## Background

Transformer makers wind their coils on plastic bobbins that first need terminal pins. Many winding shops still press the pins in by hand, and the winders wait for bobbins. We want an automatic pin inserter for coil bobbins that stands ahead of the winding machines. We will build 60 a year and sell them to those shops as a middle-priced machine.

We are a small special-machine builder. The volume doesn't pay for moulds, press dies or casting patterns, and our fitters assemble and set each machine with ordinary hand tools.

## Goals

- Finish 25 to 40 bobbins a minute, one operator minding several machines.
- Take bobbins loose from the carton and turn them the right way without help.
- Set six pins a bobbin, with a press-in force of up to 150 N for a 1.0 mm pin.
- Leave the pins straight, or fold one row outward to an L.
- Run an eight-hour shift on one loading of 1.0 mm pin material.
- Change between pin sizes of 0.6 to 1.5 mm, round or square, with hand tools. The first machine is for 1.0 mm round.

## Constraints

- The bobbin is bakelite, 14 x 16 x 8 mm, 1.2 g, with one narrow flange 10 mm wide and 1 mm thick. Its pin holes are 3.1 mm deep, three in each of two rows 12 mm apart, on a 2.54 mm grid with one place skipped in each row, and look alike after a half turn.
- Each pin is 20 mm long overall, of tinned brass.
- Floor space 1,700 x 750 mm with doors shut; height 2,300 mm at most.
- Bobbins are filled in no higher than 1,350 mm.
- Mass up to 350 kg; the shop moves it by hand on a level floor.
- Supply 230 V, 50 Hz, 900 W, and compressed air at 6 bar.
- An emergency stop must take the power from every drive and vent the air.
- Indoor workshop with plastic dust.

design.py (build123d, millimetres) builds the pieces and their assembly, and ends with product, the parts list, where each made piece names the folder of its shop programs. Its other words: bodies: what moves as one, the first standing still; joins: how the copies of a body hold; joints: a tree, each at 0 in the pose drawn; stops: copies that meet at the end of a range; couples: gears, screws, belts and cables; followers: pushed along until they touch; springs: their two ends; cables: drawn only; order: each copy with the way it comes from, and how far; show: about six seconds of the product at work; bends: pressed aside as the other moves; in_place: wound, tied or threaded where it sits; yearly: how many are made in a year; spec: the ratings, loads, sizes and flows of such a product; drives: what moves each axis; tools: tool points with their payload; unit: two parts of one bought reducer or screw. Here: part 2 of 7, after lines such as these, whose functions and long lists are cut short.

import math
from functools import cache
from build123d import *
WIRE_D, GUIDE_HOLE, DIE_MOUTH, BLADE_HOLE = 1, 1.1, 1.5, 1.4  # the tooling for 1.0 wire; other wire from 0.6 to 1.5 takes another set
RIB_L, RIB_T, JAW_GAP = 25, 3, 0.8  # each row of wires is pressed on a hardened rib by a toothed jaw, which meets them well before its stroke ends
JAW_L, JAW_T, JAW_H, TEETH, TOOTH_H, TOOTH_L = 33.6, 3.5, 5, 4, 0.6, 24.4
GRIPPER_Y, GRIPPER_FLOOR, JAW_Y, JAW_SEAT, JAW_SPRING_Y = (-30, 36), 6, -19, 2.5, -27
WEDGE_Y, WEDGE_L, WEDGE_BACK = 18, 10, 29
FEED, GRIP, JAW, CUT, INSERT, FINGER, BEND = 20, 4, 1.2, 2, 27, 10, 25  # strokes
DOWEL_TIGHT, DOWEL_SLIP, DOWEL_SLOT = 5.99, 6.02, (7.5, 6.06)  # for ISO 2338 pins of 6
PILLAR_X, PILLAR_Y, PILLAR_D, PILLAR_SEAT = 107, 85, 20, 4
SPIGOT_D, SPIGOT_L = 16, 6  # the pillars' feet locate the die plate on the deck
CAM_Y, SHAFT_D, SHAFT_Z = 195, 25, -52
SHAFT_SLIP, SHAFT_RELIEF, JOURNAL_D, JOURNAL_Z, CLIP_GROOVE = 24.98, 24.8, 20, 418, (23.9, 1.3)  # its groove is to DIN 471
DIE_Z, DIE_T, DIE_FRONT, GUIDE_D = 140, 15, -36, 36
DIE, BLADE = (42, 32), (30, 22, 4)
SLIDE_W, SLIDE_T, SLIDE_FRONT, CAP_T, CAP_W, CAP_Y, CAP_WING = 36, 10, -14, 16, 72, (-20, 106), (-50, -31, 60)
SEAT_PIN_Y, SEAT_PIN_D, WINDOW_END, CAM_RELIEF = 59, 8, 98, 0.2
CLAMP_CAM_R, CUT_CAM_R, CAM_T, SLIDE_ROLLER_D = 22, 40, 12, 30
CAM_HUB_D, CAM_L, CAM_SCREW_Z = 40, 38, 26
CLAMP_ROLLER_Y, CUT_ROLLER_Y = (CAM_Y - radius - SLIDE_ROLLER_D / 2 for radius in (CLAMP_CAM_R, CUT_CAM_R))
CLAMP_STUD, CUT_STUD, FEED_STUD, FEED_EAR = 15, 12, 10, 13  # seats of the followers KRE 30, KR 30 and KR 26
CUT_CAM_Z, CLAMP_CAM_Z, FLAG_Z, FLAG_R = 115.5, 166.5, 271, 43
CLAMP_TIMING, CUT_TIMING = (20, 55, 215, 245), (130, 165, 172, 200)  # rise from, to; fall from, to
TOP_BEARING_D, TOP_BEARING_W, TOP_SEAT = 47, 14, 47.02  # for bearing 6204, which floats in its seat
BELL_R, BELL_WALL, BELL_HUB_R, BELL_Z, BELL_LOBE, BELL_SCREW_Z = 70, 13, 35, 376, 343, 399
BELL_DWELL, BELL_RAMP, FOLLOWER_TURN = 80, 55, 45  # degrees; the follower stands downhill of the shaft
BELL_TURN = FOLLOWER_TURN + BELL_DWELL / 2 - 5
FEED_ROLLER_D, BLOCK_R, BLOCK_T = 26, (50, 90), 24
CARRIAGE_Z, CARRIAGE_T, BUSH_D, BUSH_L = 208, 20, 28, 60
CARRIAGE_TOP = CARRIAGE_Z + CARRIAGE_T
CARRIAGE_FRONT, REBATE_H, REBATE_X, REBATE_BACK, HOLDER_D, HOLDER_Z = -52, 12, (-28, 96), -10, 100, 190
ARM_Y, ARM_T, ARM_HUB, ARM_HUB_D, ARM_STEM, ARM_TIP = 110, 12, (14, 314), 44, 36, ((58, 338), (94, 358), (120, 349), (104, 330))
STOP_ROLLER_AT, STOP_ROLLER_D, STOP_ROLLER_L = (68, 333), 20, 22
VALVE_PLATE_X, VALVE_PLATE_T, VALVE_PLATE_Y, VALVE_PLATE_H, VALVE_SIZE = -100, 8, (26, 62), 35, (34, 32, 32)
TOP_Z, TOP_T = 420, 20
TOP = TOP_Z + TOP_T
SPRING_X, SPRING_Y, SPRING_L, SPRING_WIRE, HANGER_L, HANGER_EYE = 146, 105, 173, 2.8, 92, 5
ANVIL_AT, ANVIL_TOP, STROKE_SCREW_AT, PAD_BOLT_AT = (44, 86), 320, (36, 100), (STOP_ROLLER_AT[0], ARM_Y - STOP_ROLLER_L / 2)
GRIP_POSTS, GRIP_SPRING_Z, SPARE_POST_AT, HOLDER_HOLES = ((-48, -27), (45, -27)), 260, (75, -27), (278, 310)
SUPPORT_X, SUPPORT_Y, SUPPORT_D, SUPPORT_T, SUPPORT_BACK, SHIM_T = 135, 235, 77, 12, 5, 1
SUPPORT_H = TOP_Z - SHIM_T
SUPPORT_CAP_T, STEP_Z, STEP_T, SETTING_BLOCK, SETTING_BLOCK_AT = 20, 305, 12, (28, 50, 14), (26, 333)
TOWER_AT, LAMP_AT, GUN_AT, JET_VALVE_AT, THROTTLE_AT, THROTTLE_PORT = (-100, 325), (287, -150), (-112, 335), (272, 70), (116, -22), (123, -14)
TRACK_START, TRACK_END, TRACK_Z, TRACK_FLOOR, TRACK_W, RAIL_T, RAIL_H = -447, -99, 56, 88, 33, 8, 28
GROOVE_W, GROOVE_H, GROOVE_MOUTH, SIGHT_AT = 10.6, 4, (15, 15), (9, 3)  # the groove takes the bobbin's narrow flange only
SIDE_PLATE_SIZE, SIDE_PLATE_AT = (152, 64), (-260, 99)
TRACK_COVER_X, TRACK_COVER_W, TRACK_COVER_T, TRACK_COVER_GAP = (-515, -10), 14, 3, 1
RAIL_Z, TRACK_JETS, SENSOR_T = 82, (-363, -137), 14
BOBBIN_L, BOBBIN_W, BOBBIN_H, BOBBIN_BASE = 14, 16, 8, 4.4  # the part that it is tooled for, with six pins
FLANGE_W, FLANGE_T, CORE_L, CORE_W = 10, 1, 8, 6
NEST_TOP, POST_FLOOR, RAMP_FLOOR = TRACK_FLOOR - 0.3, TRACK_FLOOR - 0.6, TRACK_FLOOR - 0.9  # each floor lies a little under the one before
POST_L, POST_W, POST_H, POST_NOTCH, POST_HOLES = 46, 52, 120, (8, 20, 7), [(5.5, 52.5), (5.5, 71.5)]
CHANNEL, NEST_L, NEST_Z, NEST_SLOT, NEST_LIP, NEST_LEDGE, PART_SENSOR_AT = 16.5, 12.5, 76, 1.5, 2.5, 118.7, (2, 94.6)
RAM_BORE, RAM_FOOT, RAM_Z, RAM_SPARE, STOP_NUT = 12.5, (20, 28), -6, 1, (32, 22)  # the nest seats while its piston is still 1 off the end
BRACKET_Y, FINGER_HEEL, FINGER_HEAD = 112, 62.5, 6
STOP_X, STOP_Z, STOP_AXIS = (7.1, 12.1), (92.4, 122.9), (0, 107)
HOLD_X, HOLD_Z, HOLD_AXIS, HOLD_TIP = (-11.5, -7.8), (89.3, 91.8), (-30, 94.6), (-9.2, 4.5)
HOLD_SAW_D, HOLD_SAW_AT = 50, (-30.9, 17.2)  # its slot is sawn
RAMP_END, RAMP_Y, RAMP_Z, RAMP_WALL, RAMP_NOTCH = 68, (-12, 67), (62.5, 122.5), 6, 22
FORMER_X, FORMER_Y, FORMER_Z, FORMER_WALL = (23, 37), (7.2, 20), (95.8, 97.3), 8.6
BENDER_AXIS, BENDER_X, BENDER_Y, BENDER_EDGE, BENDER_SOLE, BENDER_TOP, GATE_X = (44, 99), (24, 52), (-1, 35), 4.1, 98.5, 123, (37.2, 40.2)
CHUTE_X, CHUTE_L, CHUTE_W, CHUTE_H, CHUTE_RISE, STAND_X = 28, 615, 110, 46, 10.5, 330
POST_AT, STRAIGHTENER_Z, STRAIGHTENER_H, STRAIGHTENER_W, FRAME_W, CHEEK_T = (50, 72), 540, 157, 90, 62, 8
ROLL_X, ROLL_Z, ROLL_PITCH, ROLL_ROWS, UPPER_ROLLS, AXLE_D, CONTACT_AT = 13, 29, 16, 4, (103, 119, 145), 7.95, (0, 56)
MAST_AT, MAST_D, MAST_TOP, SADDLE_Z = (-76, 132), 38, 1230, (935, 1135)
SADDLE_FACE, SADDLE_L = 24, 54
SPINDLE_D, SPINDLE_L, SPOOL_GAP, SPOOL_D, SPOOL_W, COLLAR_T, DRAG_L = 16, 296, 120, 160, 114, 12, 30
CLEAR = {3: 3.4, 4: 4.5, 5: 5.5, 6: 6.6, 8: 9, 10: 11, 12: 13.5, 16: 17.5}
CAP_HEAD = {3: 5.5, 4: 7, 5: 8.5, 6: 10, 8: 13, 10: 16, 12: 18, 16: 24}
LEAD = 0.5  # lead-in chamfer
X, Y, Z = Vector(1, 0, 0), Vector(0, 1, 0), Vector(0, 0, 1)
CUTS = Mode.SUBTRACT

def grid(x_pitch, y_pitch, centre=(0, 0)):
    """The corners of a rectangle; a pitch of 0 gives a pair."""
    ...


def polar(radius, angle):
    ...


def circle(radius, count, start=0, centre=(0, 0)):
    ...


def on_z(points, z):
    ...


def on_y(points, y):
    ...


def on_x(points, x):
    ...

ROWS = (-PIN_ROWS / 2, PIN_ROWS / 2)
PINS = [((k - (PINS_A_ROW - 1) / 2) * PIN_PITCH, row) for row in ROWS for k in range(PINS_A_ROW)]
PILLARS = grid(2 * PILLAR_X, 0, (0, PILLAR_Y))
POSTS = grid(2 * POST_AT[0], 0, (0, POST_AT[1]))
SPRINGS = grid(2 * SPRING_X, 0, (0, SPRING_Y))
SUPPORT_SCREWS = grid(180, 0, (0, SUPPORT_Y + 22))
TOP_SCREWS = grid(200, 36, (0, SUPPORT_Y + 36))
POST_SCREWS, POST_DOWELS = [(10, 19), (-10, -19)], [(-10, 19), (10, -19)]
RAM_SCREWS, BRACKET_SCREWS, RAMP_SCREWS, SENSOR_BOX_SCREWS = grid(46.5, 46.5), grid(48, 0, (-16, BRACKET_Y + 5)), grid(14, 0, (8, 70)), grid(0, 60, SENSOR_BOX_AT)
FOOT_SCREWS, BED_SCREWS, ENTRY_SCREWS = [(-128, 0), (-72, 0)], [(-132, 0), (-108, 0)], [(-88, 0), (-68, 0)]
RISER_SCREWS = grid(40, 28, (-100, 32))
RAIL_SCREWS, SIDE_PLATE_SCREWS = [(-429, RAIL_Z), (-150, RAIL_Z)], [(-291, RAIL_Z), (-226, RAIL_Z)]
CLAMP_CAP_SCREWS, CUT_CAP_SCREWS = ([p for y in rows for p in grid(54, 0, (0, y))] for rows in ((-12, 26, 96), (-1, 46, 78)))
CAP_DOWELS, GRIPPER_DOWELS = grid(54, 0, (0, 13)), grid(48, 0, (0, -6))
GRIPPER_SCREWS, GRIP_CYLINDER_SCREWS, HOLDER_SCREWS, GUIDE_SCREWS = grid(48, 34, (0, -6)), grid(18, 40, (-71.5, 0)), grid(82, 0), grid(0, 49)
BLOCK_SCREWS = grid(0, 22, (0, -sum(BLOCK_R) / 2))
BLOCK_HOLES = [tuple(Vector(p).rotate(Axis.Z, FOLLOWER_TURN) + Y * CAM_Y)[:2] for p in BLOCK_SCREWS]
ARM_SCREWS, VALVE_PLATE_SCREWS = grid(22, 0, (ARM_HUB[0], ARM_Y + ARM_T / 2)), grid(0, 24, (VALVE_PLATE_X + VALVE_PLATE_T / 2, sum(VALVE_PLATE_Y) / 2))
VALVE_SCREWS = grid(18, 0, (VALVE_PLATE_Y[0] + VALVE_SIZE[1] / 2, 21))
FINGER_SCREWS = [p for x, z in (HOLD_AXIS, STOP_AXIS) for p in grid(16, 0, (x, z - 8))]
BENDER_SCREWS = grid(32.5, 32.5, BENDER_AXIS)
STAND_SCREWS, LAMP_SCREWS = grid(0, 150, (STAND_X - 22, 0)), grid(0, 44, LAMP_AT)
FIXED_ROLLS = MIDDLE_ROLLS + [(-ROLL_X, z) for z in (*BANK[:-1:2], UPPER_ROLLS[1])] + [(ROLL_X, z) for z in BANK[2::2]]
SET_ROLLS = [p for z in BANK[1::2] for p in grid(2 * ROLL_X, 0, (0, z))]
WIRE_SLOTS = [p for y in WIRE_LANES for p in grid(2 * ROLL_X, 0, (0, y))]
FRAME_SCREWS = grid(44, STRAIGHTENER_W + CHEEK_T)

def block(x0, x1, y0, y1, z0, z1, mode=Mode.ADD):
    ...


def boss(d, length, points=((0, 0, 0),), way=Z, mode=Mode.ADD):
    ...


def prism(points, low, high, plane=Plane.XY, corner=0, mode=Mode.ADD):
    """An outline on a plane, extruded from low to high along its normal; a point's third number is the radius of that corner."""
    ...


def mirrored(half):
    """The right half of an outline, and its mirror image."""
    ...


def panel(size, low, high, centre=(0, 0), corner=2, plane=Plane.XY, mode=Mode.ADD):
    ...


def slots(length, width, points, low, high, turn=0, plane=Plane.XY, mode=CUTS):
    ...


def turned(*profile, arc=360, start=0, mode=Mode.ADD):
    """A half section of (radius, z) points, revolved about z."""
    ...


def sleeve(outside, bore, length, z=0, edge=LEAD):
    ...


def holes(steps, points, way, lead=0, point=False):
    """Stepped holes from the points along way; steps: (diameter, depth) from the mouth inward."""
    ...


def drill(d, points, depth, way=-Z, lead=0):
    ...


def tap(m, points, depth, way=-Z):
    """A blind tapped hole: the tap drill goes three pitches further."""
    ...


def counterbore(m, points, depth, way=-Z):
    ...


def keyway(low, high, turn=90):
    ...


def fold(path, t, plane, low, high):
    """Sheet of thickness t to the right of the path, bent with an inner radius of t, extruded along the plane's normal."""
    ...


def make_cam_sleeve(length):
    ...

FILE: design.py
def make_middle_sleeve():
    return make_cam_sleeve(CLAMP_CAM_Z - CUT_CAM_Z - CAM_L)


def make_long_sleeve():
    return make_cam_sleeve(FLAG_Z - CLAMP_CAM_Z - CAM_L)


def make_upper_sleeve():
    return make_cam_sleeve(BELL_Z - FLAG_Z - CAM_T - 0.5)  # end play, so that the stack can't jam the bearings


def make_plate_cam(radius, timing, lift):
    """Two dwells and two harmonic ramps; the follower stands at -y, and the shaft turns clockwise."""
    a, b, c, d = (angle - 90 for angle in timing)
    ramp = lambda start, end, low, high: [polar(low + (high - low) * (1 - math.cos(math.pi * k / 8)) / 2, start + (end - start) * k / 8) for k in range(9)]
    with BuildPart() as cam:
        with BuildSketch():
            with BuildLine():
                Spline(*ramp(a, b, radius, radius + lift), tangents=[polar(1, a + 90), polar(1, b + 90)])
                CenterArc((0, 0), radius + lift, b, c - b)
                Spline(*ramp(c, d, radius + lift, radius), tangents=[polar(1, c + 90), polar(1, d + 90)])
                CenterArc((0, 0), radius, d, 360 + a - d)
            make_face()
        extrude(amount=CAM_T)
        boss(CAM_HUB_D, CAM_L)
        drill(SHAFT_D, [(0, 0, 0)], CAM_L, Z, LEAD)
        keyway(0, CAM_L)
        drill(6, [(0, -CAM_HUB_D / 2, CAM_SCREW_Z)], 10, Y)
    return cam.part


def make_clamp_cam():
    return make_plate_cam(CLAMP_CAM_R, CLAMP_TIMING, JAW)


def make_cutter_cam():
    """Its low dwell clears the roller, so that the slide rests on its pin."""
    return make_plate_cam(CUT_CAM_R - CAM_RELIEF, CUT_TIMING, CUT + CAM_RELIEF)


def make_timing_flag():
    with BuildPart() as flag:
        with BuildSketch():
            Circle(24)
            Polygon((0, 0), polar(2 * FLAG_R, 70), polar(2 * FLAG_R, 110), align=None)
            Circle(FLAG_R, mode=Mode.INTERSECT)
            fillet([v for v in vertices() if math.hypot(v.X, v.Y) < 25 and v.Y > 20], 7)
        extrude(amount=CAM_T)
        drill(SHAFT_D, [(0, 0, CAM_T)], CAM_T, lead=LEAD)
        drill(6, [(0, -24, CAM_T / 2)], 14, Y)
    return flag.part


def bell_contact(angle, radius, off=0):
    """Where the roller touches the bell cam's harmonic ramp, at an angle from the ramp's middle; off: so far from the track toward the roller's axis."""
    phase, reach = math.pi * angle / BELL_RAMP, FEED_ROLLER_D / 2 - off
    lean = math.atan(FEED * math.pi / 2 * math.cos(phase) / math.radians(BELL_RAMP) / radius)
    axis = BELL_LOBE - BELL_Z - FEED_ROLLER_D / 2 + FEED * (1 + math.sin(phase)) / 2
    return Vector(radius, -reach * math.sin(lean), axis + reach * math.cos(lean)).rotate(Axis.Z, angle + (BELL_DWELL + BELL_RAMP) / 2 - 90)


def make_bell_cam_blank(stock=0):
    low, inner, hub, top = BELL_LOBE - BELL_Z - stock, BELL_R - BELL_WALL, 12, JOURNAL_Z - BELL_Z
    with BuildPart() as blank:
        turned((inner, low), (BELL_R, low), (BELL_R, hub - 1), (BELL_R - 1, hub), (BELL_HUB_R, hub), (BELL_HUB_R, top - 1), (BELL_HUB_R - 1, top), (SHAFT_D / 2 + LEAD, top),
               (SHAFT_D / 2, top - LEAD), (SHAFT_D / 2, LEAD), (SHAFT_D / 2 + LEAD, 0), (inner, 0))
    return blank.part


def make_bell_cam():
    """Its track is radial: the roller bears on its whole width."""
    low, inner, outer = BELL_LOBE - BELL_Z, BELL_R - BELL_WALL - 1, BELL_R + 1
    with BuildPart() as ramp:
        for k in range(-10, 11):
            a, b = (bell_contact(BELL_RAMP * k / 20, radius) for radius in (inner, outer))
            foot, along = Vector(a.X, a.Y, low - 5), Vector(b.X - a.X, b.Y - a.Y)
            with BuildSketch(Plane(foot, along, along.cross(Z))):
                Polygon((0, 0), (along.length, 0), (along.length, b.Z - foot.Z), (0, a.Z - foot.Z), align=None)
        loft()
    with BuildPart() as cam:
        add(make_bell_cam_blank(1))
        add([ramp.part, ramp.part.mirror(Plane.YZ)], mode=CUTS)
        for middle, dwell, z in ((90, 360 - BELL_DWELL - 2 * BELL_RAMP, low + FEED), (-90, BELL_DWELL, low)):
            turned((inner, low - 5), (outer, low - 5), (outer, z), (inner, z), arc=dwell, start=middle - dwell / 2, mode=CUTS)
        keyway(0, JOURNAL_Z - BELL_Z, 90 - BELL_TURN)
        drill(8, [(*polar(BELL_HUB_R, -90 - BELL_TURN), BELL_SCREW_Z - BELL_Z)], BELL_HUB_R - 10, Vector(*polar(1, 90 - BELL_TURN)))
    return cam.part


# ---------------------------------------------------------------- head frame

def make_support_cheek():
    with BuildPart() as cheek:
        block(SUPPORT_Y, SUPPORT_Y + SUPPORT_D, SUPPORT_T, SUPPORT_H - SUPPORT_CAP_T, 0, SUPPORT_T)
        drill(4, on_z(grid(36, 0, JET_VALVE_AT), SUPPORT_T), SUPPORT_T)
    return cheek.part


def make_support_back():
    inside = SUPPORT_X - SUPPORT_T
    with BuildPart() as back:
        block(-inside, inside, SUPPORT_T, SUPPORT_H - SUPPORT_CAP_T, 0, SUPPORT_BACK)
        drill(12.2, [(0, FLAG_Z + CAM_T / 2, SUPPORT_BACK)], SUPPORT_BACK)  # home switch
        drill(5, [(*GUN_AT, SUPPORT_BACK)], SUPPORT_BACK)
    return back.part


def make_support_foot():
    with BuildPart() as foot:
        block(-SUPPORT_X, SUPPORT_X, SUPPORT_Y, SUPPORT_Y + SUPPORT_D, 0, SUPPORT_T)
        drill(10, on_z(SUPPORT_SCREWS, SUPPORT_T), SUPPORT_T)
        drill(120, [(0, CAM_Y, SUPPORT_T)], SUPPORT_T)  # room for the bearing housing
    return foot.part


def make_support_step():
    """It doubles the back under the cap."""
    inside = SUPPORT_X - SUPPORT_T
    with BuildPart() as step:
        block(-inside, inside, STEP_Z, SUPPORT_H - SUPPORT_CAP_T, 0, STEP_T)
        drill(8, [(*SETTING_BLOCK_AT, STEP_T)], STEP_T)
        drill(CLEAR[5], [(*GUN_AT, STEP_T)], STEP_T)
    return step.part


def make_setting_block():
    """It carries the dial gauge while the cams are timed."""
    with BuildPart() as part:
        panel(SETTING_BLOCK[:2], 0, SETTING_BLOCK[2])
        counterbore(8, [(0, 0, SETTING_BLOCK[2])], SETTING_BLOCK[2])
    return part.part


def make_support_cap():
    with BuildPart() as cap:
        block(-SUPPORT_X, SUPPORT_X, SUPPORT_Y, SUPPORT_Y + SUPPORT_D, 0, SUPPORT_CAP_T)
        drill(8, on_z(TOP_SCREWS, SUPPORT_CAP_T), SUPPORT_CAP_T)
        drill(100, [(0, CAM_Y, SUPPORT_CAP_T)], SUPPORT_CAP_T)  # room for the bell cam's screw
    return cap.part


def make_support_shim():
    """Chosen at assembly, so that the welded support doesn't strain the pillars."""
    with BuildPart() as shim:
        block(-SUPPORT_X, SUPPORT_X, SUPPORT_Y, SUPPORT_Y + SUPPORT_D, 0, SHIM_T)
        drill(CLEAR[8], on_z(TOP_SCREWS, SHIM_T), SHIM_T)
    return shim.part


def make_pillar_foot():
    r, spigot, bore = 20, SPIGOT_D / 2 - 0.01, 6.5
    half = [(bore, -SPIGOT_L), (spigot - LEAD, -SPIGOT_L), (spigot, LEAD - SPIGOT_L), (spigot, 0), (r - 1, 0), (r, 1)]
    with BuildPart() as foot:
        turned(*half, *[(x, DIE_Z - z) for x, z in half[::-1]])
    return foot.part


def make_pillar():
    length = TOP_Z - DIE_Z - DIE_T + 2 * PILLAR_SEAT
    with BuildPart() as pillar:
        sleeve(PILLAR_D, 0, length)
        tap(12, [(0, 0, length)], 26)
        tap(12, [(0, 0, 0)], 28, Z)
    return pillar.part


def make_pillar_nut():
    with BuildPart() as nut:
        turned((6, 0), (14.5, 0), (15, LEAD), (15, 15), (18, 15), (19, 16), (19, 29), (18, 30), (6, 30))
        for z, radius, turn in ((22.5, 19, 0), (7.5, 15, 45)):
            for x, y in circle(1, 4, turn):
                holes([(5.5, 5)], [(x * radius, y * radius, z)], Vector(-x, -y, 0), point=True)  # for a tommy bar
    return nut.part


def make_top_plate():
    near, far, ear = 62, SUPPORT_Y + SUPPORT_D - 7, SPRING_X + 12
    right = [(120, near), (130, near + 10), (130, SPRING_Y - 12), (ear, SPRING_Y - 12), (ear, SPRING_Y + 12), (SUPPORT_X, SPRING_Y + 12), (SUPPORT_X, far)]
    lug = [(TOWER_AT[0] + 16, far), (TOWER_AT[0] + 16, TOWER_AT[1] + 16), (TOWER_AT[0] - 16, TOWER_AT[1] + 16), (TOWER_AT[0] - 16, far)]
    with BuildPart() as plate:
        prism(right + lug + [(-x, y) for x, y in right[::-1]], 0, TOP_T, corner=7)
        holes([(TOP_SEAT, TOP_BEARING_W + 0.5), (42, TOP_T)], [(0, CAM_Y, 0)], Z, LEAD)
        holes([(PILLAR_D, PILLAR_SEAT), (CLEAR[12], TOP_T)], on_z(PILLARS, 0), Z, LEAD)
        drill(CLEAR[8], on_z(POSTS + SPRINGS, TOP_T), TOP_T)
        counterbore(8, on_z(TOP_SCREWS, TOP_T), TOP_T)
        drill(CLEAR[16], [(*MAST_AT, TOP_T)], TOP_T)
        drill(10, [(*STROKE_SCREW_AT, TOP_T)], TOP_T)
        drill(14, [(*PAD_BOLT_AT, TOP_T)], TOP_T)
        drill(12, [(*TOWER_AT, TOP_T)], TOP_T)
    return plate.part


def make_spring_hanger():
    with BuildPart() as hanger:
        sleeve(8, 0, HANGER_L)
        drill(4.2, [(0, -4, HANGER_EYE)], 8, Y)  # for the spring's hook
    return hanger.part


def make_spring(outside, wire, length, hooks=False):
    eye = (outside - wire) / 2
    with BuildPart() as spring:
        boss(outside, length)
        boss(outside - 2 * wire, length, mode=CUTS)
        if hooks:
            drill(outside - 2 * wire - 0.2, [(0, -outside / 2, z) for z in (eye - 0.1, length - eye + 0.1)], outside, Y)
    return spring.part


def make_carriage_spring():
    return make_spring(20, SPRING_WIRE, SPRING_L, hooks=True)


def make_slide_spring():
    return make_spring(8, 1.2, WINDOW_END - SEAT_PIN_Y - SEAT_PIN_D / 2)


def make_jaw_spring():
    return make_spring(6, 0.6, JAW_Y + JAW_SEAT - JAW_SPRING_Y)


def make_gripper_spring():
    return make_spring(8, 1, GRIP_POSTS[1][0] - GRIP_POSTS[0][0] + 6, hooks=True)


def make_drag_spring():
    return make_spring(21, 1.4, DRAG_L)


# ---------------------------------------------------------------- feed carriage

def make_carriage():
    """Its underside is stepped: the guide holder sits in a seat that opens into a rebate along the front."""
    front, (left, right) = CARRIAGE_FRONT, REBATE_X
    with BuildPart() as plate:
        prism([(-125, 114), (-125, 70), (-121, -4), (-50, front), (112, front), (148, -14), (148, 58), (125, 76), (125, 114), (82, 114), (82, 138), (46, 174), (22, 150), (22, 126), (-8, 126), (-8, 114)],
              0, CARRIAGE_T, corner=3.5)
        boss(HOLDER_D + 0.2, REBATE_H, mode=CUTS)
        prism([(left, front - 1), (right, front - 1), (right, REBATE_BACK, 6.5), (left, REBATE_BACK)], 0, REBATE_H, mode=CUTS)
        drill(BUSH_D, on_z(PILLARS, CARRIAGE_T), CARRIAGE_T, lead=LEAD)
        drill(34, [(0, 0, CARRIAGE_T)], CARRIAGE_T)
        drill(CLEAR[8], on_z([*BLOCK_HOLES, ANVIL_AT], CARRIAGE_T), CARRIAGE_T)
        drill(CLEAR[6], on_z(ARM_SCREWS, CARRIAGE_T), CARRIAGE_T)
        counterbore(4, on_z(VALVE_PLATE_SCREWS, 0), CARRIAGE_T, Z)
        drill(6, on_z(HOLDER_SCREWS, CARRIAGE_T), CARRIAGE_T)
        drill(5, on_z([*GRIPPER_SCREWS, GRIP_POSTS[0], SPARE_POST_AT], CARRIAGE_T), CARRIAGE_T)
        drill(4, on_z(GRIP_CYLINDER_SCREWS, CARRIAGE_T), CARRIAGE_T)
        drill(DOWEL_TIGHT, on_z(GRIPPER_DOWELS, CARRIAGE_T), CARRIAGE_T)
        for side in (-1, 1):
            tap(8, [(side * 125, SPRING_Y, CARRIAGE_T / 2)], 14, X * -side)
    return plate.part


def make_roller_block():
    """Drawn about the camshaft's axis: its ear holds the follower radially under the bell cam."""
    axis, face, (inner, outer) = BELL_LOBE - FEED_ROLLER_D / 2 - CARRIAGE_TOP, -BELL_R - 1, BLOCK_R
    ear = face - FEED_EAR
    with BuildPart() as part:
        prism([(-outer, 0), (-inner, 0), (-inner, 30), (face, 60, 10), (face, axis + 11), (ear, axis + 11), (ear, axis - 18, 10), (-outer, axis - 42)], -BLOCK_T / 2, BLOCK_T / 2, Plane.YZ)
        drill(FEED_STUD, [(0, face, axis)], FEED_EAR, -Y)
        tap(8, on_z(BLOCK_SCREWS, 0), 18, Z)
    return part.part


def make_stop_arm():
    """It stands before the follower, and reaches out under the padded stop; drawn upright, with its back at z = 0."""
    (x, y), r, w = ARM_HUB, ARM_HUB_D / 2, ARM_STEM / 2
    with BuildPart() as arm:
        with BuildSketch() as outline:
            Polygon((x - w, CARRIAGE_TOP), (x + w, CARRIAGE_TOP), (x + w, y - r + 4), *ARM_TIP[::-1], (x, y + r), (x - w, y), align=None)
            with Locations(ARM_HUB):
                Circle(r)
            for corner, radius in (((x + w, y - r + 4), 7), ((x - w, y - r / 2), 7), (ARM_TIP[0], 20), (ARM_TIP[1], 10), (ARM_TIP[2], 3)):
                fillet(outline.vertices().sort_by_distance(corner)[0], radius)
        extrude(amount=ARM_T)
        boss(30, ARM_T + 4, [(x, y, 0)])
        counterbore(6, [(*STOP_ROLLER_AT, 0)], ARM_T, Z)
        tap(6, [(p[0], CARRIAGE_TOP, ARM_T / 2) for p in ARM_SCREWS], 18, Y)
    return arm.part


def make_stop_roller():
    with BuildPart() as roller:
        sleeve(STOP_ROLLER_D, 10.1, STOP_ROLLER_L - 0.2)
    return roller.part


def make_stop_roller_pin():
    r, top = STOP_ROLLER_D / 2 - 1, STOP_ROLLER_L + 4
    with BuildPart() as pin:
        turned((0, 0), (4.7, 0), (5, 0.3), (5, STOP_ROLLER_L), (r, STOP_ROLLER_L), (r, top - 1), (r - 1, top), (0, top))
        tap(6, [(0, 0, 0)], 14, Z)
    return pin.part


def make_valve_plate():
    with BuildPart() as plate:
        block(*VALVE_PLATE_Y, 0, VALVE_PLATE_H, 0, VALVE_PLATE_T)
        drill(CLEAR[4], on_z(VALVE_SCREWS, VALVE_PLATE_T), VALVE_PLATE_T)
        tap(4, [(y, 0, VALVE_PLATE_T / 2) for x, y in VALVE_PLATE_SCREWS], 11, Y)
    return plate.part


def make_anvil():
    top = ANVIL_TOP - CARRIAGE_TOP
    with BuildPart() as anvil:
        turned((0, 0), (7.5, 0), (8, LEAD), (8, top - 16), (21, top - 16), (22, top - 15), (22, top - 1), (21, top), (0, top))
        tap(8, [(0, 0, 0)], 18, Z)
        for x, y in circle(1, 4, 20):
            holes([(5.5, 6)], [(22 * x, 22 * y, top - 8)], Vector(-x, -y, 0), point=True)  # for a tommy bar
    return anvil.part


def make_guide_holder():
    height = CARRIAGE_Z + REBATE_H - HOLDER_Z
    with BuildPart() as holder:
        sleeve(HOLDER_D, GUIDE_D, height, edge=1)
        boss(72, 3, [(0, 0, height - 3)], mode=CUTS)  # room for the ends of the gripper's screws and dowels
        holes([(CAP_HEAD[6] + 1, 7.5), (CLEAR[6], height)], on_z(HOLDER_SCREWS, 0), Z)
        tap(4, on_z(GUIDE_SCREWS, 0), 10, Z)
        for angle in HOLDER_HOLES:
            tap(4, [(*polar(HOLDER_D / 2, angle), 8)], 8, Vector(polar(-1, angle)))
    return holder.part


def make_wire_guide():
    r = GUIDE_D / 2 - 0.03
    with BuildPart() as guide:
        turned((0, -16), (17, -16), (18, -15), (18, -9), (28, -9), (30, -7), (30, 0), (r, 0), (r, 5.5), (r - LEAD, 6), (16, 6), (16, -6), (0, -6))
        drill(1.5, on_z(PINS, -16), 10, Z)
        drill(CLEAR[4], on_z(GUIDE_SCREWS, -9), 9, Z)
    return guide.part


JAW_ROOT = WIRE_D / 2 + JAW_GAP + TOOTH_H  # from the wires to the foot of the teeth


def jaw_ribs(back, root, tip):
    """An anvil for each row of wires, and the slot through which the row passes."""
    for row in ROWS:
        face = row - WIRE_D / 2
        block(-RIB_L / 2, RIB_L / 2, face - RIB_T, face, *sorted((root, tip)))
        slots(RIB_L + 3, 3, [(0, face + 1.5)], *sorted((back, root)))


def jaw_windows():
    """Each takes a rib and a row of wires; behind it a jaw lies in a keyseat, and is shut in by the cap."""
    for row in ROWS:
        near, root = row - WIRE_D / 2 - RIB_T - 0.5, row + JAW_ROOT
        panel((RIB_L + 2, root + 0.5 - near), 0, SLIDE_T, (0, (near + root + 0.5) / 2), 1.6, mode=CUTS)
        slots(JAW_L + 0.1, JAW_T + 0.06, [(0, root + JAW_T / 2 - 0.03)], SLIDE_T - JAW_H, SLIDE_T)


def make_wire_jaw():
    """Hardened. In the clamp its four teeth are driven 0.1 into each wire with 440 N, and hold it against 250 N, where the ram can push 176 N
    at most."""
    pitch, w = JAW_H / TEETH, TOOTH_L / 2
    teeth = [p for k in range(TEETH) for p in ((0, k * pitch), (-TOOTH_H, k * pitch + TOOTH_H), (-TOOTH_H, (k + 1) * pitch - TOOTH_H))]
    with BuildPart() as jaw:
        slots(JAW_L, JAW_T, [(0, JAW_T / 2)], 0, JAW_H, mode=Mode.ADD)
        prism([*teeth, (0, JAW_H), (1, JAW_H), (1, 0)], -w, w, Plane.YZ)
    return jaw.part


WEDGE_RISE = WEDGE_L * JAW / GRIP


def make_gripper_base():
    w, top, front, back = SLIDE_W / 2 + 0.05, GRIPPER_FLOOR + SLIDE_T + 0.05, JAW_Y - JAW - 0.3, WEDGE_BACK + 0.05
    low, high = WEDGE_Y + 0.1, WEDGE_Y + WEDGE_RISE + 0.25
    with BuildPart() as base:
        block(-30, 30, *GRIPPER_Y, 0, top)
        prism([(-w, front, 2.1), (-5.3, front), (-5.3, JAW_SPRING_Y, 2.1), (5.3, JAW_SPRING_Y, 2.1), (5.3, front), (w, front, 2.1), (w, high), (31, high), (31, back), (-31, back), (-31, low), (-w, low)],
              GRIPPER_FLOOR, top, mode=CUTS)  # the ways of jaw and slide
        jaw_ribs(0, GRIPPER_FLOOR, top - 0.25)
        drill(CLEAR[5], on_z(GRIPPER_SCREWS, top), top)
        drill(DOWEL_SLIP, on_z(GRIPPER_DOWELS, top), top)
    return base.part


def make_gripper_jaw():
    w, high = SLIDE_W / 2, WEDGE_Y + WEDGE_RISE
    with BuildPart() as jaw:
        prism([(-w, JAW_Y, 3), (w, JAW_Y, 3), (w, high), (WEDGE_L / 2, high), (-WEDGE_L / 2, WEDGE_Y), (-w, WEDGE_Y)], 0, SLIDE_T)
        jaw_windows()
        drill(6.2, [(0, JAW_Y, SLIDE_T / 2)], JAW_SEAT, Y)  # the seat of its spring
    return jaw.part


def make_gripper_slide():
    """Its bar passes behind the jaw, and shuts it with a wedge."""
    wedge = [(x, WEDGE_Y + (x + WEDGE_L / 2) * JAW / GRIP) for x in (0.5 - WEDGE_L / 2, 1 + WEDGE_L / 2)]
    (_, low), (_, high) = wedge
    with BuildPart() as slide:
        prism([(-45, -8, 2), (-36.5, -8, 2), (-36.5, low, 3.1), *wedge, (36, high, 3.1), (36, -34, 3.5), (54, -34, 3.5), (54, WEDGE_BACK, 3.5), (-45, WEDGE_BACK, 3.5)], 0, SLIDE_T)
        drill(5, [(*GRIP_POSTS[1], SLIDE_T)], SLIDE_T)
        drill(6, [(-45, 0, SLIDE_T / 2)], 8.5, X)
    return slide.part


def make_gripper_cap():
    with BuildPart() as cap:
        block(-30, 30, *GRIPPER_Y, 0, 5)
        drill(GUIDE_HOLE, on_z(PINS, 5), 5, lead=LEAD)
        drill(CLEAR[5], on_z(GRIPPER_SCREWS, 5), 5)
        drill(DOWEL_SLIP, on_z(GRIPPER_DOWELS, 5), 5)
    return cap.part


# ---------------------------------------------------------------- clamp, cutter and die

def make_die_plate():
    with BuildPart() as plate:
        prism([(CAP_WING[0], DIE_FRONT), (122, DIE_FRONT), (130, DIE_FRONT + 8), (130, 108), (-130, 108), (-130, 62), (CAP_WING[0], 48, 10)], 0, DIE_T)
        panel(DIE, 0, DIE_T, corner=3.1, mode=CUTS)  # the die's seat
        holes([(PILLAR_D, PILLAR_SEAT), (SPIGOT_D, DIE_T)], on_z(PILLARS, DIE_T), -Z, LEAD)
        drill(SEAT_PIN_D, [(0, SEAT_PIN_Y, DIE_T)], DIE_T, lead=LEAD)
        drill(6, on_z(CLAMP_CAP_SCREWS + CUT_CAP_SCREWS, DIE_T), DIE_T)
        drill(DOWEL_TIGHT, on_z(CAP_DOWELS, DIE_T), DIE_T)
        drill(5, [(*THROTTLE_AT, DIE_T)], DIE_T)
        drill(4.5, [(*THROTTLE_PORT, DIE_T)], DIE_T)
    return plate.part


def make_die():
    """It lies in the die plate, between the two caps."""
    top = DIE_T - 0.01
    with BuildPart() as die:
        panel((DIE[0] - 0.06, DIE[1] - 0.06), 0.01, top, corner=4)
        holes([(DIE_MOUTH, 9)], on_z(PINS, top), -Z, point=True)  # the drill's cone leads the wire in
        drill(GUIDE_HOLE, on_z(PINS, top), DIE_T)
    return die.part


def make_blade():
    with BuildPart() as blade:
        panel(BLADE[:2], 0, BLADE[2], corner=3)
        drill(BLADE_HOLE, on_z(PINS, BLADE[2]), BLADE[2])
    return blade.part


def slide_blank(roller_y, stud, play):
    """The return spring lies in its window; play: how far the window's end stands from the seat pin."""
    start = SEAT_PIN_Y - SEAT_PIN_D / 2 - play
    prism(mirrored([(SLIDE_W / 2, SLIDE_FRONT, 3), (SLIDE_W / 2, roller_y + 13)]), 0, SLIDE_T)
    panel((12, WINDOW_END - start), 0, SLIDE_T, (0, (start + WINDOW_END) / 2), 2.1, mode=CUTS)
    drill(stud, [(0, roller_y, SLIDE_T)], SLIDE_T)


def make_clamp_slide():
    with BuildPart() as slide:
        slide_blank(CLAMP_ROLLER_Y, CLAMP_STUD, 3)
        jaw_windows()
    return slide.part


def make_cutter_slide():
    """It rests against the seat pin, with the blade's holes under the die's."""
    with BuildPart() as slide:
        slide_blank(CUT_ROLLER_Y, CUT_STUD, 0)
        panel((BLADE[0] + 0.06, BLADE[1] + 0.06), SLIDE_T - BLADE[2], SLIDE_T, corner=2.1, mode=CUTS)
        panel((BLADE[0] - 4, BLADE[1] - 4), 0, SLIDE_T, corner=2.1, mode=CUTS)
    return slide.part


def slide_cap(screws):
    """Its channel is shut at the front."""
    w = SLIDE_W / 2 + 0.05
    block(-CAP_W / 2, CAP_W / 2, *CAP_Y, 0, CAP_T)
    prism(mirrored([(w, SLIDE_FRONT - CUT - 0.5, 2.6), (w, CAP_Y[1])]), 0, SLIDE_T + 0.05, mode=CUTS)
    counterbore(6, on_z(screws, CAP_T), CAP_T)
    drill(DOWEL_SLIP, on_z(CAP_DOWELS, CAP_T), CAP_T)
    drill(SEAT_PIN_D + 0.1, [(0, SEAT_PIN_Y, CAP_T)], CAP_T)


def make_clamp_cap():
    edge, nose, back = CAP_WING
    with BuildPart() as cap:
        prism([(edge, DIE_FRONT), (nose, DIE_FRONT), (nose, CAP_Y[0], 6.5), (0, CAP_Y[0]), (0, CAP_Y[1]), (-CAP_W / 2, CAP_Y[1]), (-CAP_W / 2, back, 6.5), (edge, back)], 0, CAP_T)
        slide_cap(CLAMP_CAP_SCREWS)
        jaw_ribs(CAP_T, SLIDE_T + 0.05, 0.25)
    return cap.part


def make_cutter_cap():
    with BuildPart() as cap:
        slide_cap(CUT_CAP_SCREWS)
        panel((30, 22), 0, CAP_T, (0, -CUT / 2), 6.2, mode=CUTS)  # the pins pass through it
    return cap.part

# ---------------------------------------------------------------- nest, escapement and bender

def make_nest_post():
    x, y, wall, (notch_x, notch_l, notch_h) = POST_L / 2, POST_W / 2, -CHANNEL / 2, POST_NOTCH
    stop_w = STOP_X[1] - STOP_X[0] + 0.2
    with BuildPart() as post:
        block(-x, x, -y, y, 0, POST_H)
        prism([(-x, wall - 1), (3 - x, wall), (x, wall), (x, -wall), (3 - x, -wall), (-x, 1 - wall)], NEST_TOP, POST_H, mode=CUTS)  # the channel and its funnel
        block(0, x, wall, -wall, POST_FLOOR, POST_H, CUTS)
        # The wall guides the bobbin until the wires are in; over the ledge it is free to move with the blade.
        prism([(wall, NEST_LEDGE - 1), (wall, POST_H), (wall - 6, POST_H), (wall - 6, NEST_LEDGE), (wall - 1, NEST_LEDGE)], -x, x, Plane.YZ, mode=CUTS)
        panel((notch_l, 2 * notch_h), POST_H - notch_h, POST_H, (notch_x, -y), 5.2, mode=CUTS)  # the wires are seen through it
        panel((NEST_L + 0.4, CHANNEL), NEST_Z, TRACK_FLOOR, corner=5.2, mode=CUTS)
        boss(HOLD_SAW_D, HOLD_Z[1] - HOLD_Z[0] + 0.2, [(*HOLD_SAW_AT, HOLD_Z[0] - 0.1)], mode=CUTS)  # the hold finger slides here
        slots(2 * (POST_H - STOP_Z[0] + 0.1) + stop_w, stop_w, [(sum(STOP_X) / 2, POST_H)], -y, wall, 90, Plane.XZ)  # and the stop finger here
        drill(5, [(PART_SENSOR_AT[0], y, PART_SENSOR_AT[1])], y + wall, -Y)
        holes([(RAM_FOOT[0] + 1, RAM_Z + RAM_FOOT[1] + INSERT + 2), (RAM_BORE, NEST_Z)], [(0, 0, 0)], Z)
        tap(6, on_z(POST_SCREWS, 0), 14, Z)
        holes([(DOWEL_SLIP, 10), (5.8, 13)], on_z(POST_DOWELS, 0), Z, point=True)
        tap(6, on_x(RAMP_SCREWS, x), 8, -X)
        tap(4, on_y(POST_HOLES, -y), 7, Y)
    return post.part


def make_ram():
    """As thick as the nest is long, so that nothing can slide under the nest."""
    length, r, foot, shoulder = NEST_Z - RAM_Z, RAM_BORE / 2 - 0.025, RAM_FOOT[0] / 2, RAM_FOOT[1]
    with BuildPart() as ram:
        turned((0, 0), (foot - LEAD, 0), (foot, LEAD), (foot, shoulder - LEAD), (foot - LEAD, shoulder), (r, shoulder), (r, length - LEAD), (r - LEAD, length), (0, length))
        tap(3, [(0, 0, length)], 9)
        tap(10, [(0, 0, 0)], 18, Z)
        holes([(3.5, 6)], [(r, 0, shoulder + 8)], -X, point=True)  # for a tommy bar
    return ram.part


def make_nest():
    """The bobbin's flange runs under its lip, which pulls the pins out of the blade; it is open on the side to which the blade moves.
    The lip's back runs along the channel's wall, and keeps the nest from turning."""
    floor, x, side, root = NEST_TOP - NEST_Z, NEST_L / 2, CHANNEL / 2 - 0.15, FLANGE_W / 2 + 0.4
    with BuildPart() as nest:
        panel((NEST_L, 2 * side), 0, floor, corner=5.5)
        with BuildSketch(Plane.XY.offset(floor)):
            RectangleRounded(NEST_L, 2 * side, 5.5)
            split(bisect_by=Plane.XZ.offset(-root), keep=Keep.BOTTOM)
        extrude(amount=0.3)
        block(-x, x, root, side, floor + 0.3, floor + NEST_SLOT)
        block(-x, x, CORE_W / 2 + 0.5, side, floor + NEST_SLOT, floor + NEST_SLOT + NEST_LIP)
        counterbore(3, [(0, 0, floor)], floor)
    return nest.part


def make_finger():
    """The stop finger, with its cylinder's rod in; it is tall enough to guide the bobbin all the way up."""
    (a, b), (x, z), tip, neck = STOP_X, STOP_AXIS, CHANNEL / 2 + 0.1, FINGER_HEEL - FINGER_HEAD
    with BuildPart() as finger:
        prism([(a, tip), (b, tip), (b, FINGER_HEEL), (x - 5, FINGER_HEEL), (x - 5, neck), (a, neck, 3.1)], *STOP_Z)
        drill(CLEAR[3], [(x, FINGER_HEEL, z)], FINGER_HEAD, -Y)
    return finger.part


def make_hold_finger():
    """It goes between the next bobbin's flanges; its wedge meets the core, and pushes the queue 1.5 back from the nest."""
    (a, b), (x, z), (nose, tip), neck = HOLD_X, HOLD_AXIS, HOLD_TIP, FINGER_HEEL - FINGER_HEAD
    with BuildPart() as finger:
        prism([(nose, tip), (b, tip), (b, FINGER_HEEL), (x - 5, FINGER_HEEL), (x - 5, neck), (a, neck, 3.1), (a, tip + 5.5)], HOLD_Z[0], z + 4)
        block(a, b, tip, POST_W / 2 + FINGER + 2, HOLD_Z[1], z + 4, CUTS)
        drill(CLEAR[3], [(x, FINGER_HEEL, z)], FINGER_HEAD, -Y)
    return finger.part


def make_bender():
    """Its blade stands between the rows, and is pulled outward over the former with the far row of pins."""
    (near, far), under = BENDER_Y, BENDER_TOP - 6
    with BuildPart() as bender:
        prism([(near, BENDER_SOLE), (BENDER_EDGE, BENDER_SOLE, 1.5), (BENDER_EDGE, under), (far - 10, under), (far - 10, RAMP_FLOOR + 0.1), (far, RAMP_FLOOR + 0.1), (far, BENDER_TOP), (near, BENDER_TOP)],
              *BENDER_X, Plane.YZ)
        prism([(GATE_X[1], near), (BENDER_X[1], near), (BENDER_X[1], far - 10), (GATE_X[1], far - 10, 8.2)], RAMP_FLOOR, BENDER_TOP, mode=CUTS)
        block(*GATE_X, near, near + 3.5, RAMP_FLOOR + BOBBIN_BASE, BENDER_SOLE)
        drill(8, [(BENDER_AXIS[0], far, BENDER_AXIS[1])], 10, -Y)
    return bender.part


def make_cylinder_bracket():
    with BuildPart() as bracket:
        prism([(-50, 0), (16, 0), (16, 121), (-14, 121), (-50, 109)], 0, 10)
        drill(CLEAR[4], on_z(FINGER_SCREWS, 10), 10)
        tap(6, [(x, 0, 5) for x, y in BRACKET_SCREWS], 14, Y)
    return bracket.part


def make_exit_ramp():
    """The pinned bobbin stops under its lip, which holds it down and is the former for the far row of pins."""
    start, (near, far), (a, b), (edge, back) = POST_L / 2, RAMP_Y, FORMER_X, FORMER_Y
    with BuildPart() as ramp:
        prism([(edge, FORMER_Z[0]), (back, FORMER_Z[0]), (back, FORMER_Z[1]), (edge, FORMER_Z[1], 1)], a, b, Plane.YZ)
        block(a, b, FORMER_WALL, back, RAMP_FLOOR, FORMER_Z[1])
        block(start, RAMP_END, near, far, RAMP_Z[0], RAMP_FLOOR)
        block(start, b, near, -CHANNEL / 2 - 1, RAMP_FLOOR, FORMER_Z[1])
        block(b, RAMP_END, near, RAMP_NOTCH, *RAMP_Z, CUTS)  # the parts drop into the chute here
        block(start, RAMP_END, far - RAMP_WALL, far, RAMP_FLOOR, RAMP_Z[1])  # the bender's cylinder stands on it
        drill(13, on_y([BENDER_AXIS], far), RAMP_WALL, -Y)
        tap(5, on_y([p for p in BENDER_SCREWS if p[1] < RAMP_FLOOR], far), 8, -Y)
        drill(5, on_y([p for p in BENDER_SCREWS if p[1] > RAMP_FLOOR], far), RAMP_WALL, -Y)
        holes([(11, b - start - 10), (CLEAR[6], b - start)], on_x(RAMP_SCREWS, b), -X)
    return ramp.part


def make_chute():
    w = CHUTE_W / 2
    with BuildPart() as chute:
        fold([(w, CHUTE_H), (w, 0), (-w, 0), (-w, CHUTE_H)], 1.2, Plane.YZ, 0, CHUTE_L)
        prism([(0, 26), (45, CHUTE_H), (0, CHUTE_H)], -w, w, Plane.XZ, mode=CUTS)
        prism([(CHUTE_L, 14), (CHUTE_L, CHUTE_H), (CHUTE_L - 48, CHUTE_H)], -w, w, Plane.XZ, mode=CUTS)
    return chute.part


def make_chute_stand():
    rise = math.tan(math.radians(CHUTE_RISE))
    with BuildPart() as stand:
        fold([(STAND_X - 40, 2), (STAND_X, 2), (STAND_X, (STAND_X - CHUTE_X) * rise), (STAND_X + 35, (STAND_X + 35 - CHUTE_X) * rise)], 2, Plane.XZ, -88, 88)
        for side in (-1, 1):
            prism([(side * 90, 8), (side * 50, 30), (side * 50, 80), (side * 90, 80)], STAND_X - 1, STAND_X + 50, Plane.YZ, mode=CUTS)
        drill(CLEAR[5], on_z(STAND_SCREWS, 2), 2)
    return stand.part


# ---------------------------------------------------------------- track

def make_track_foot():
    with BuildPart() as foot:
        block(-140, -60, -18, 18, 0, 34)
        tap(8, on_z(FOOT_SCREWS, 0), 16, Z)
        drill(6, on_y([p for p in RISER_SCREWS if p[1] < 34], -18), 36, Y)
    return foot.part


def make_track_saddle():
    with BuildPart() as saddle:
        block(-140, -60, -18, 18, 36, TRACK_Z)
        drill(5, on_z(BED_SCREWS + ENTRY_SCREWS, TRACK_Z), 20)
        tap(6, on_y([p for p in RISER_SCREWS if p[1] > 34], -18), 11, Y)
    return saddle.part


def make_track_riser():
    with BuildPart() as riser:
        panel((80, 47), 0, 6, (-100, 31.5))
        slots(10, CLEAR[6], RISER_SCREWS, 0, 6, 90)  # they set the track's height
    return riser.part


def make_track_bed():
    w, g, (flare, mouth) = TRACK_W / 2, GROOVE_W / 2, GROOVE_MOUTH
    with BuildPart() as bed:
        block(TRACK_START, TRACK_END, -w - RAIL_T, w + RAIL_T, TRACK_Z, RAIL_Z - RAIL_H / 2)
        block(TRACK_START, TRACK_END, -w, w, TRACK_Z, TRACK_FLOOR + GROOVE_H)
        half = [(TRACK_START, mouth / 2), (TRACK_START + flare, g), (TRACK_END, g)]
        prism(half + [(x, -y) for x, y in half[::-1]], TRACK_FLOOR, TRACK_FLOOR + GROOVE_H, mode=CUTS)
        counterbore(5, on_z(BED_SCREWS, TRACK_FLOOR), TRACK_FLOOR - TRACK_Z)
        drill(5, on_y(RAIL_SCREWS, -w), TRACK_W, Y)
        tap(4, on_x(grid(20, 0, (0, 64)), TRACK_START), 12, X)
    return bed.part


def make_track_rail():
    with BuildPart() as rail:
        block(TRACK_START, TRACK_END, -RAIL_H / 2, RAIL_H / 2, 0, RAIL_T)
        counterbore(5, [(x, 0, RAIL_T) for x, z in RAIL_SCREWS], RAIL_T)
        drill(6, [(x, 0, RAIL_T) for x, z in SIDE_PLATE_SCREWS], RAIL_T)
        tap(3, [(x + 8, RAIL_H / 2, RAIL_T / 2) for x in TRACK_JETS], 8, -Y)
    return rail.part


def make_entry_block():
    w, end, top = TRACK_W / 2, -POST_L / 2 - 0.5, RAIL_Z + RAIL_H / 2
    with BuildPart() as part:
        block(TRACK_END + 0.2, end, -w - RAIL_T, w + RAIL_T, TRACK_Z, top)
        block(TRACK_END, end, -w, w, TRACK_FLOOR + GROOVE_H, top, CUTS)
        block(TRACK_END, end, -GROOVE_W / 2, GROOVE_W / 2, TRACK_FLOOR, top, CUTS)
        counterbore(5, on_z(ENTRY_SCREWS, TRACK_FLOOR), TRACK_FLOOR - TRACK_Z)
    return part.part


def make_track_side_plate():
    with BuildPart() as plate:
        panel(SIDE_PLATE_SIZE, 0, 3, SIDE_PLATE_AT)
        slots(12, CLEAR[6], SIDE_PLATE_SCREWS, 0, 3, 90)  # they set the cover's height
    return plate.part


def make_track_cover():
    """It hangs on the side plate and keeps the queue from riding up; its mouth reaches out over the bowl's rods."""
    (start, end), w, t, tab = TRACK_COVER_X, TRACK_COVER_W / 2, TRACK_COVER_T, SIDE_PLATE_SIZE[0] / 2
    with BuildPart() as cover:
        fold([(start, t + 5), (TRACK_START + GROOVE_MOUTH[0], t), (end, t)], t, Plane.XZ, -w, w)
        block(SIDE_PLATE_AT[0] - tab, SIDE_PLATE_AT[0] + tab, -TRACK_W / 2 - RAIL_T, 0, 0, t)
    return cover.part


# ---------------------------------------------------------------- straightener, mast and spool rack

def make_straightener_post():
    length = STRAIGHTENER_Z - TOP
    with BuildPart() as post:
        sleeve(16, 0, length)
        tap(6, [(0, 0, length)], 14)
        tap(8, [(0, 0, 0)], 18, Z)
    return post.part


def make_straightener_base():
    w, y, (px, py) = FRAME_W / 2, STRAIGHTENER_W / 2 + CHEEK_T, POST_AT
    half = [(w, -y), (w, py - 10), (px + 10, py - 10), (px + 10, py + 10)]
    with BuildPart() as base:
        prism(half + [(-a, b) for a, b in half[::-1]], 0, CHEEK_T, corner=2)
        slots(17, 7, WIRE_SLOTS, 0, CHEEK_T)
        drill(CLEAR[6], on_z(POSTS, CHEEK_T), CHEEK_T)
        drill(CLEAR[4], on_z(FRAME_SCREWS, CHEEK_T), CHEEK_T)
        drill(4, [(*CONTACT_AT, CHEEK_T)], CHEEK_T)
    return base.part


def make_straightener_top():
    with BuildPart() as top:
        panel((FRAME_W, STRAIGHTENER_W + 2 * CHEEK_T), 0, 6)
        slots(17, 7, WIRE_SLOTS, 0, 6)
        drill(CLEAR[4], on_z(FRAME_SCREWS, 6), 6)
    return top.part


def make_straightener_cheek():
    w, mid = FRAME_W / 2, CHEEK_T / 2
    with BuildPart() as cheek:
        block(-w, w, 0, STRAIGHTENER_H, 0, CHEEK_T)
        drill(CLEAR[4], on_z(FIXED_ROLLS, CHEEK_T), CHEEK_T)
        slots(6.5, CLEAR[4], SET_ROLLS, 0, CHEEK_T)  # these rows are set against the wire
        tap(4, [(x, 0, mid) for x in (-22, 22)], 10, Y)
        tap(4, [(x, STRAIGHTENER_H, mid) for x in (-22, 22)], 12, -Y)
        for x, z in SET_ROLLS:
            drill(4, [(math.copysign(w, x), z, mid)], w - ROLL_X, X * -math.copysign(1, x))
    return cheek.part


def make_roller_axle():
    with BuildPart() as axle:
        sleeve(AXLE_D, 0, STRAIGHTENER_W, edge=0.3)
        tap(4, [(0, 0, STRAIGHTENER_W)], 10)
        tap(4, [(0, 0, 0)], 10, Z)
    return axle.part


def make_mast():
    with BuildPart() as mast:
        boss(MAST_D, MAST_TOP - TOP)
        tap(16, [(0, 0, 0)], 34, Z)
        tap(8, [(0, MAST_D / 2, z - TOP) for z in SADDLE_Z], 18, -Y)  # they lock the saddles
    return mast.part


def make_mast_socket():
    with BuildPart() as socket:
        sleeve(58, MAST_D + 0.1, 26, edge=1)
        drill(8, [(0, 29, 13)], 12, -Y)
    return socket.part


def make_mast_saddle():
    with BuildPart() as saddle:
        panel((76, SADDLE_L), -12.5, 12.5, (0, SADDLE_L / 2 - SADDLE_FACE))
        drill(MAST_D + 0.1, [(0, 0, 12.5)], 25, lead=LEAD)
        tap(8, [(x, -SADDLE_FACE, 0) for x in (-28, 28)], 20, Y)
        drill(CLEAR[8], [(0, SADDLE_L - SADDLE_FACE, 0)], 14, -Y)
    return saddle.part
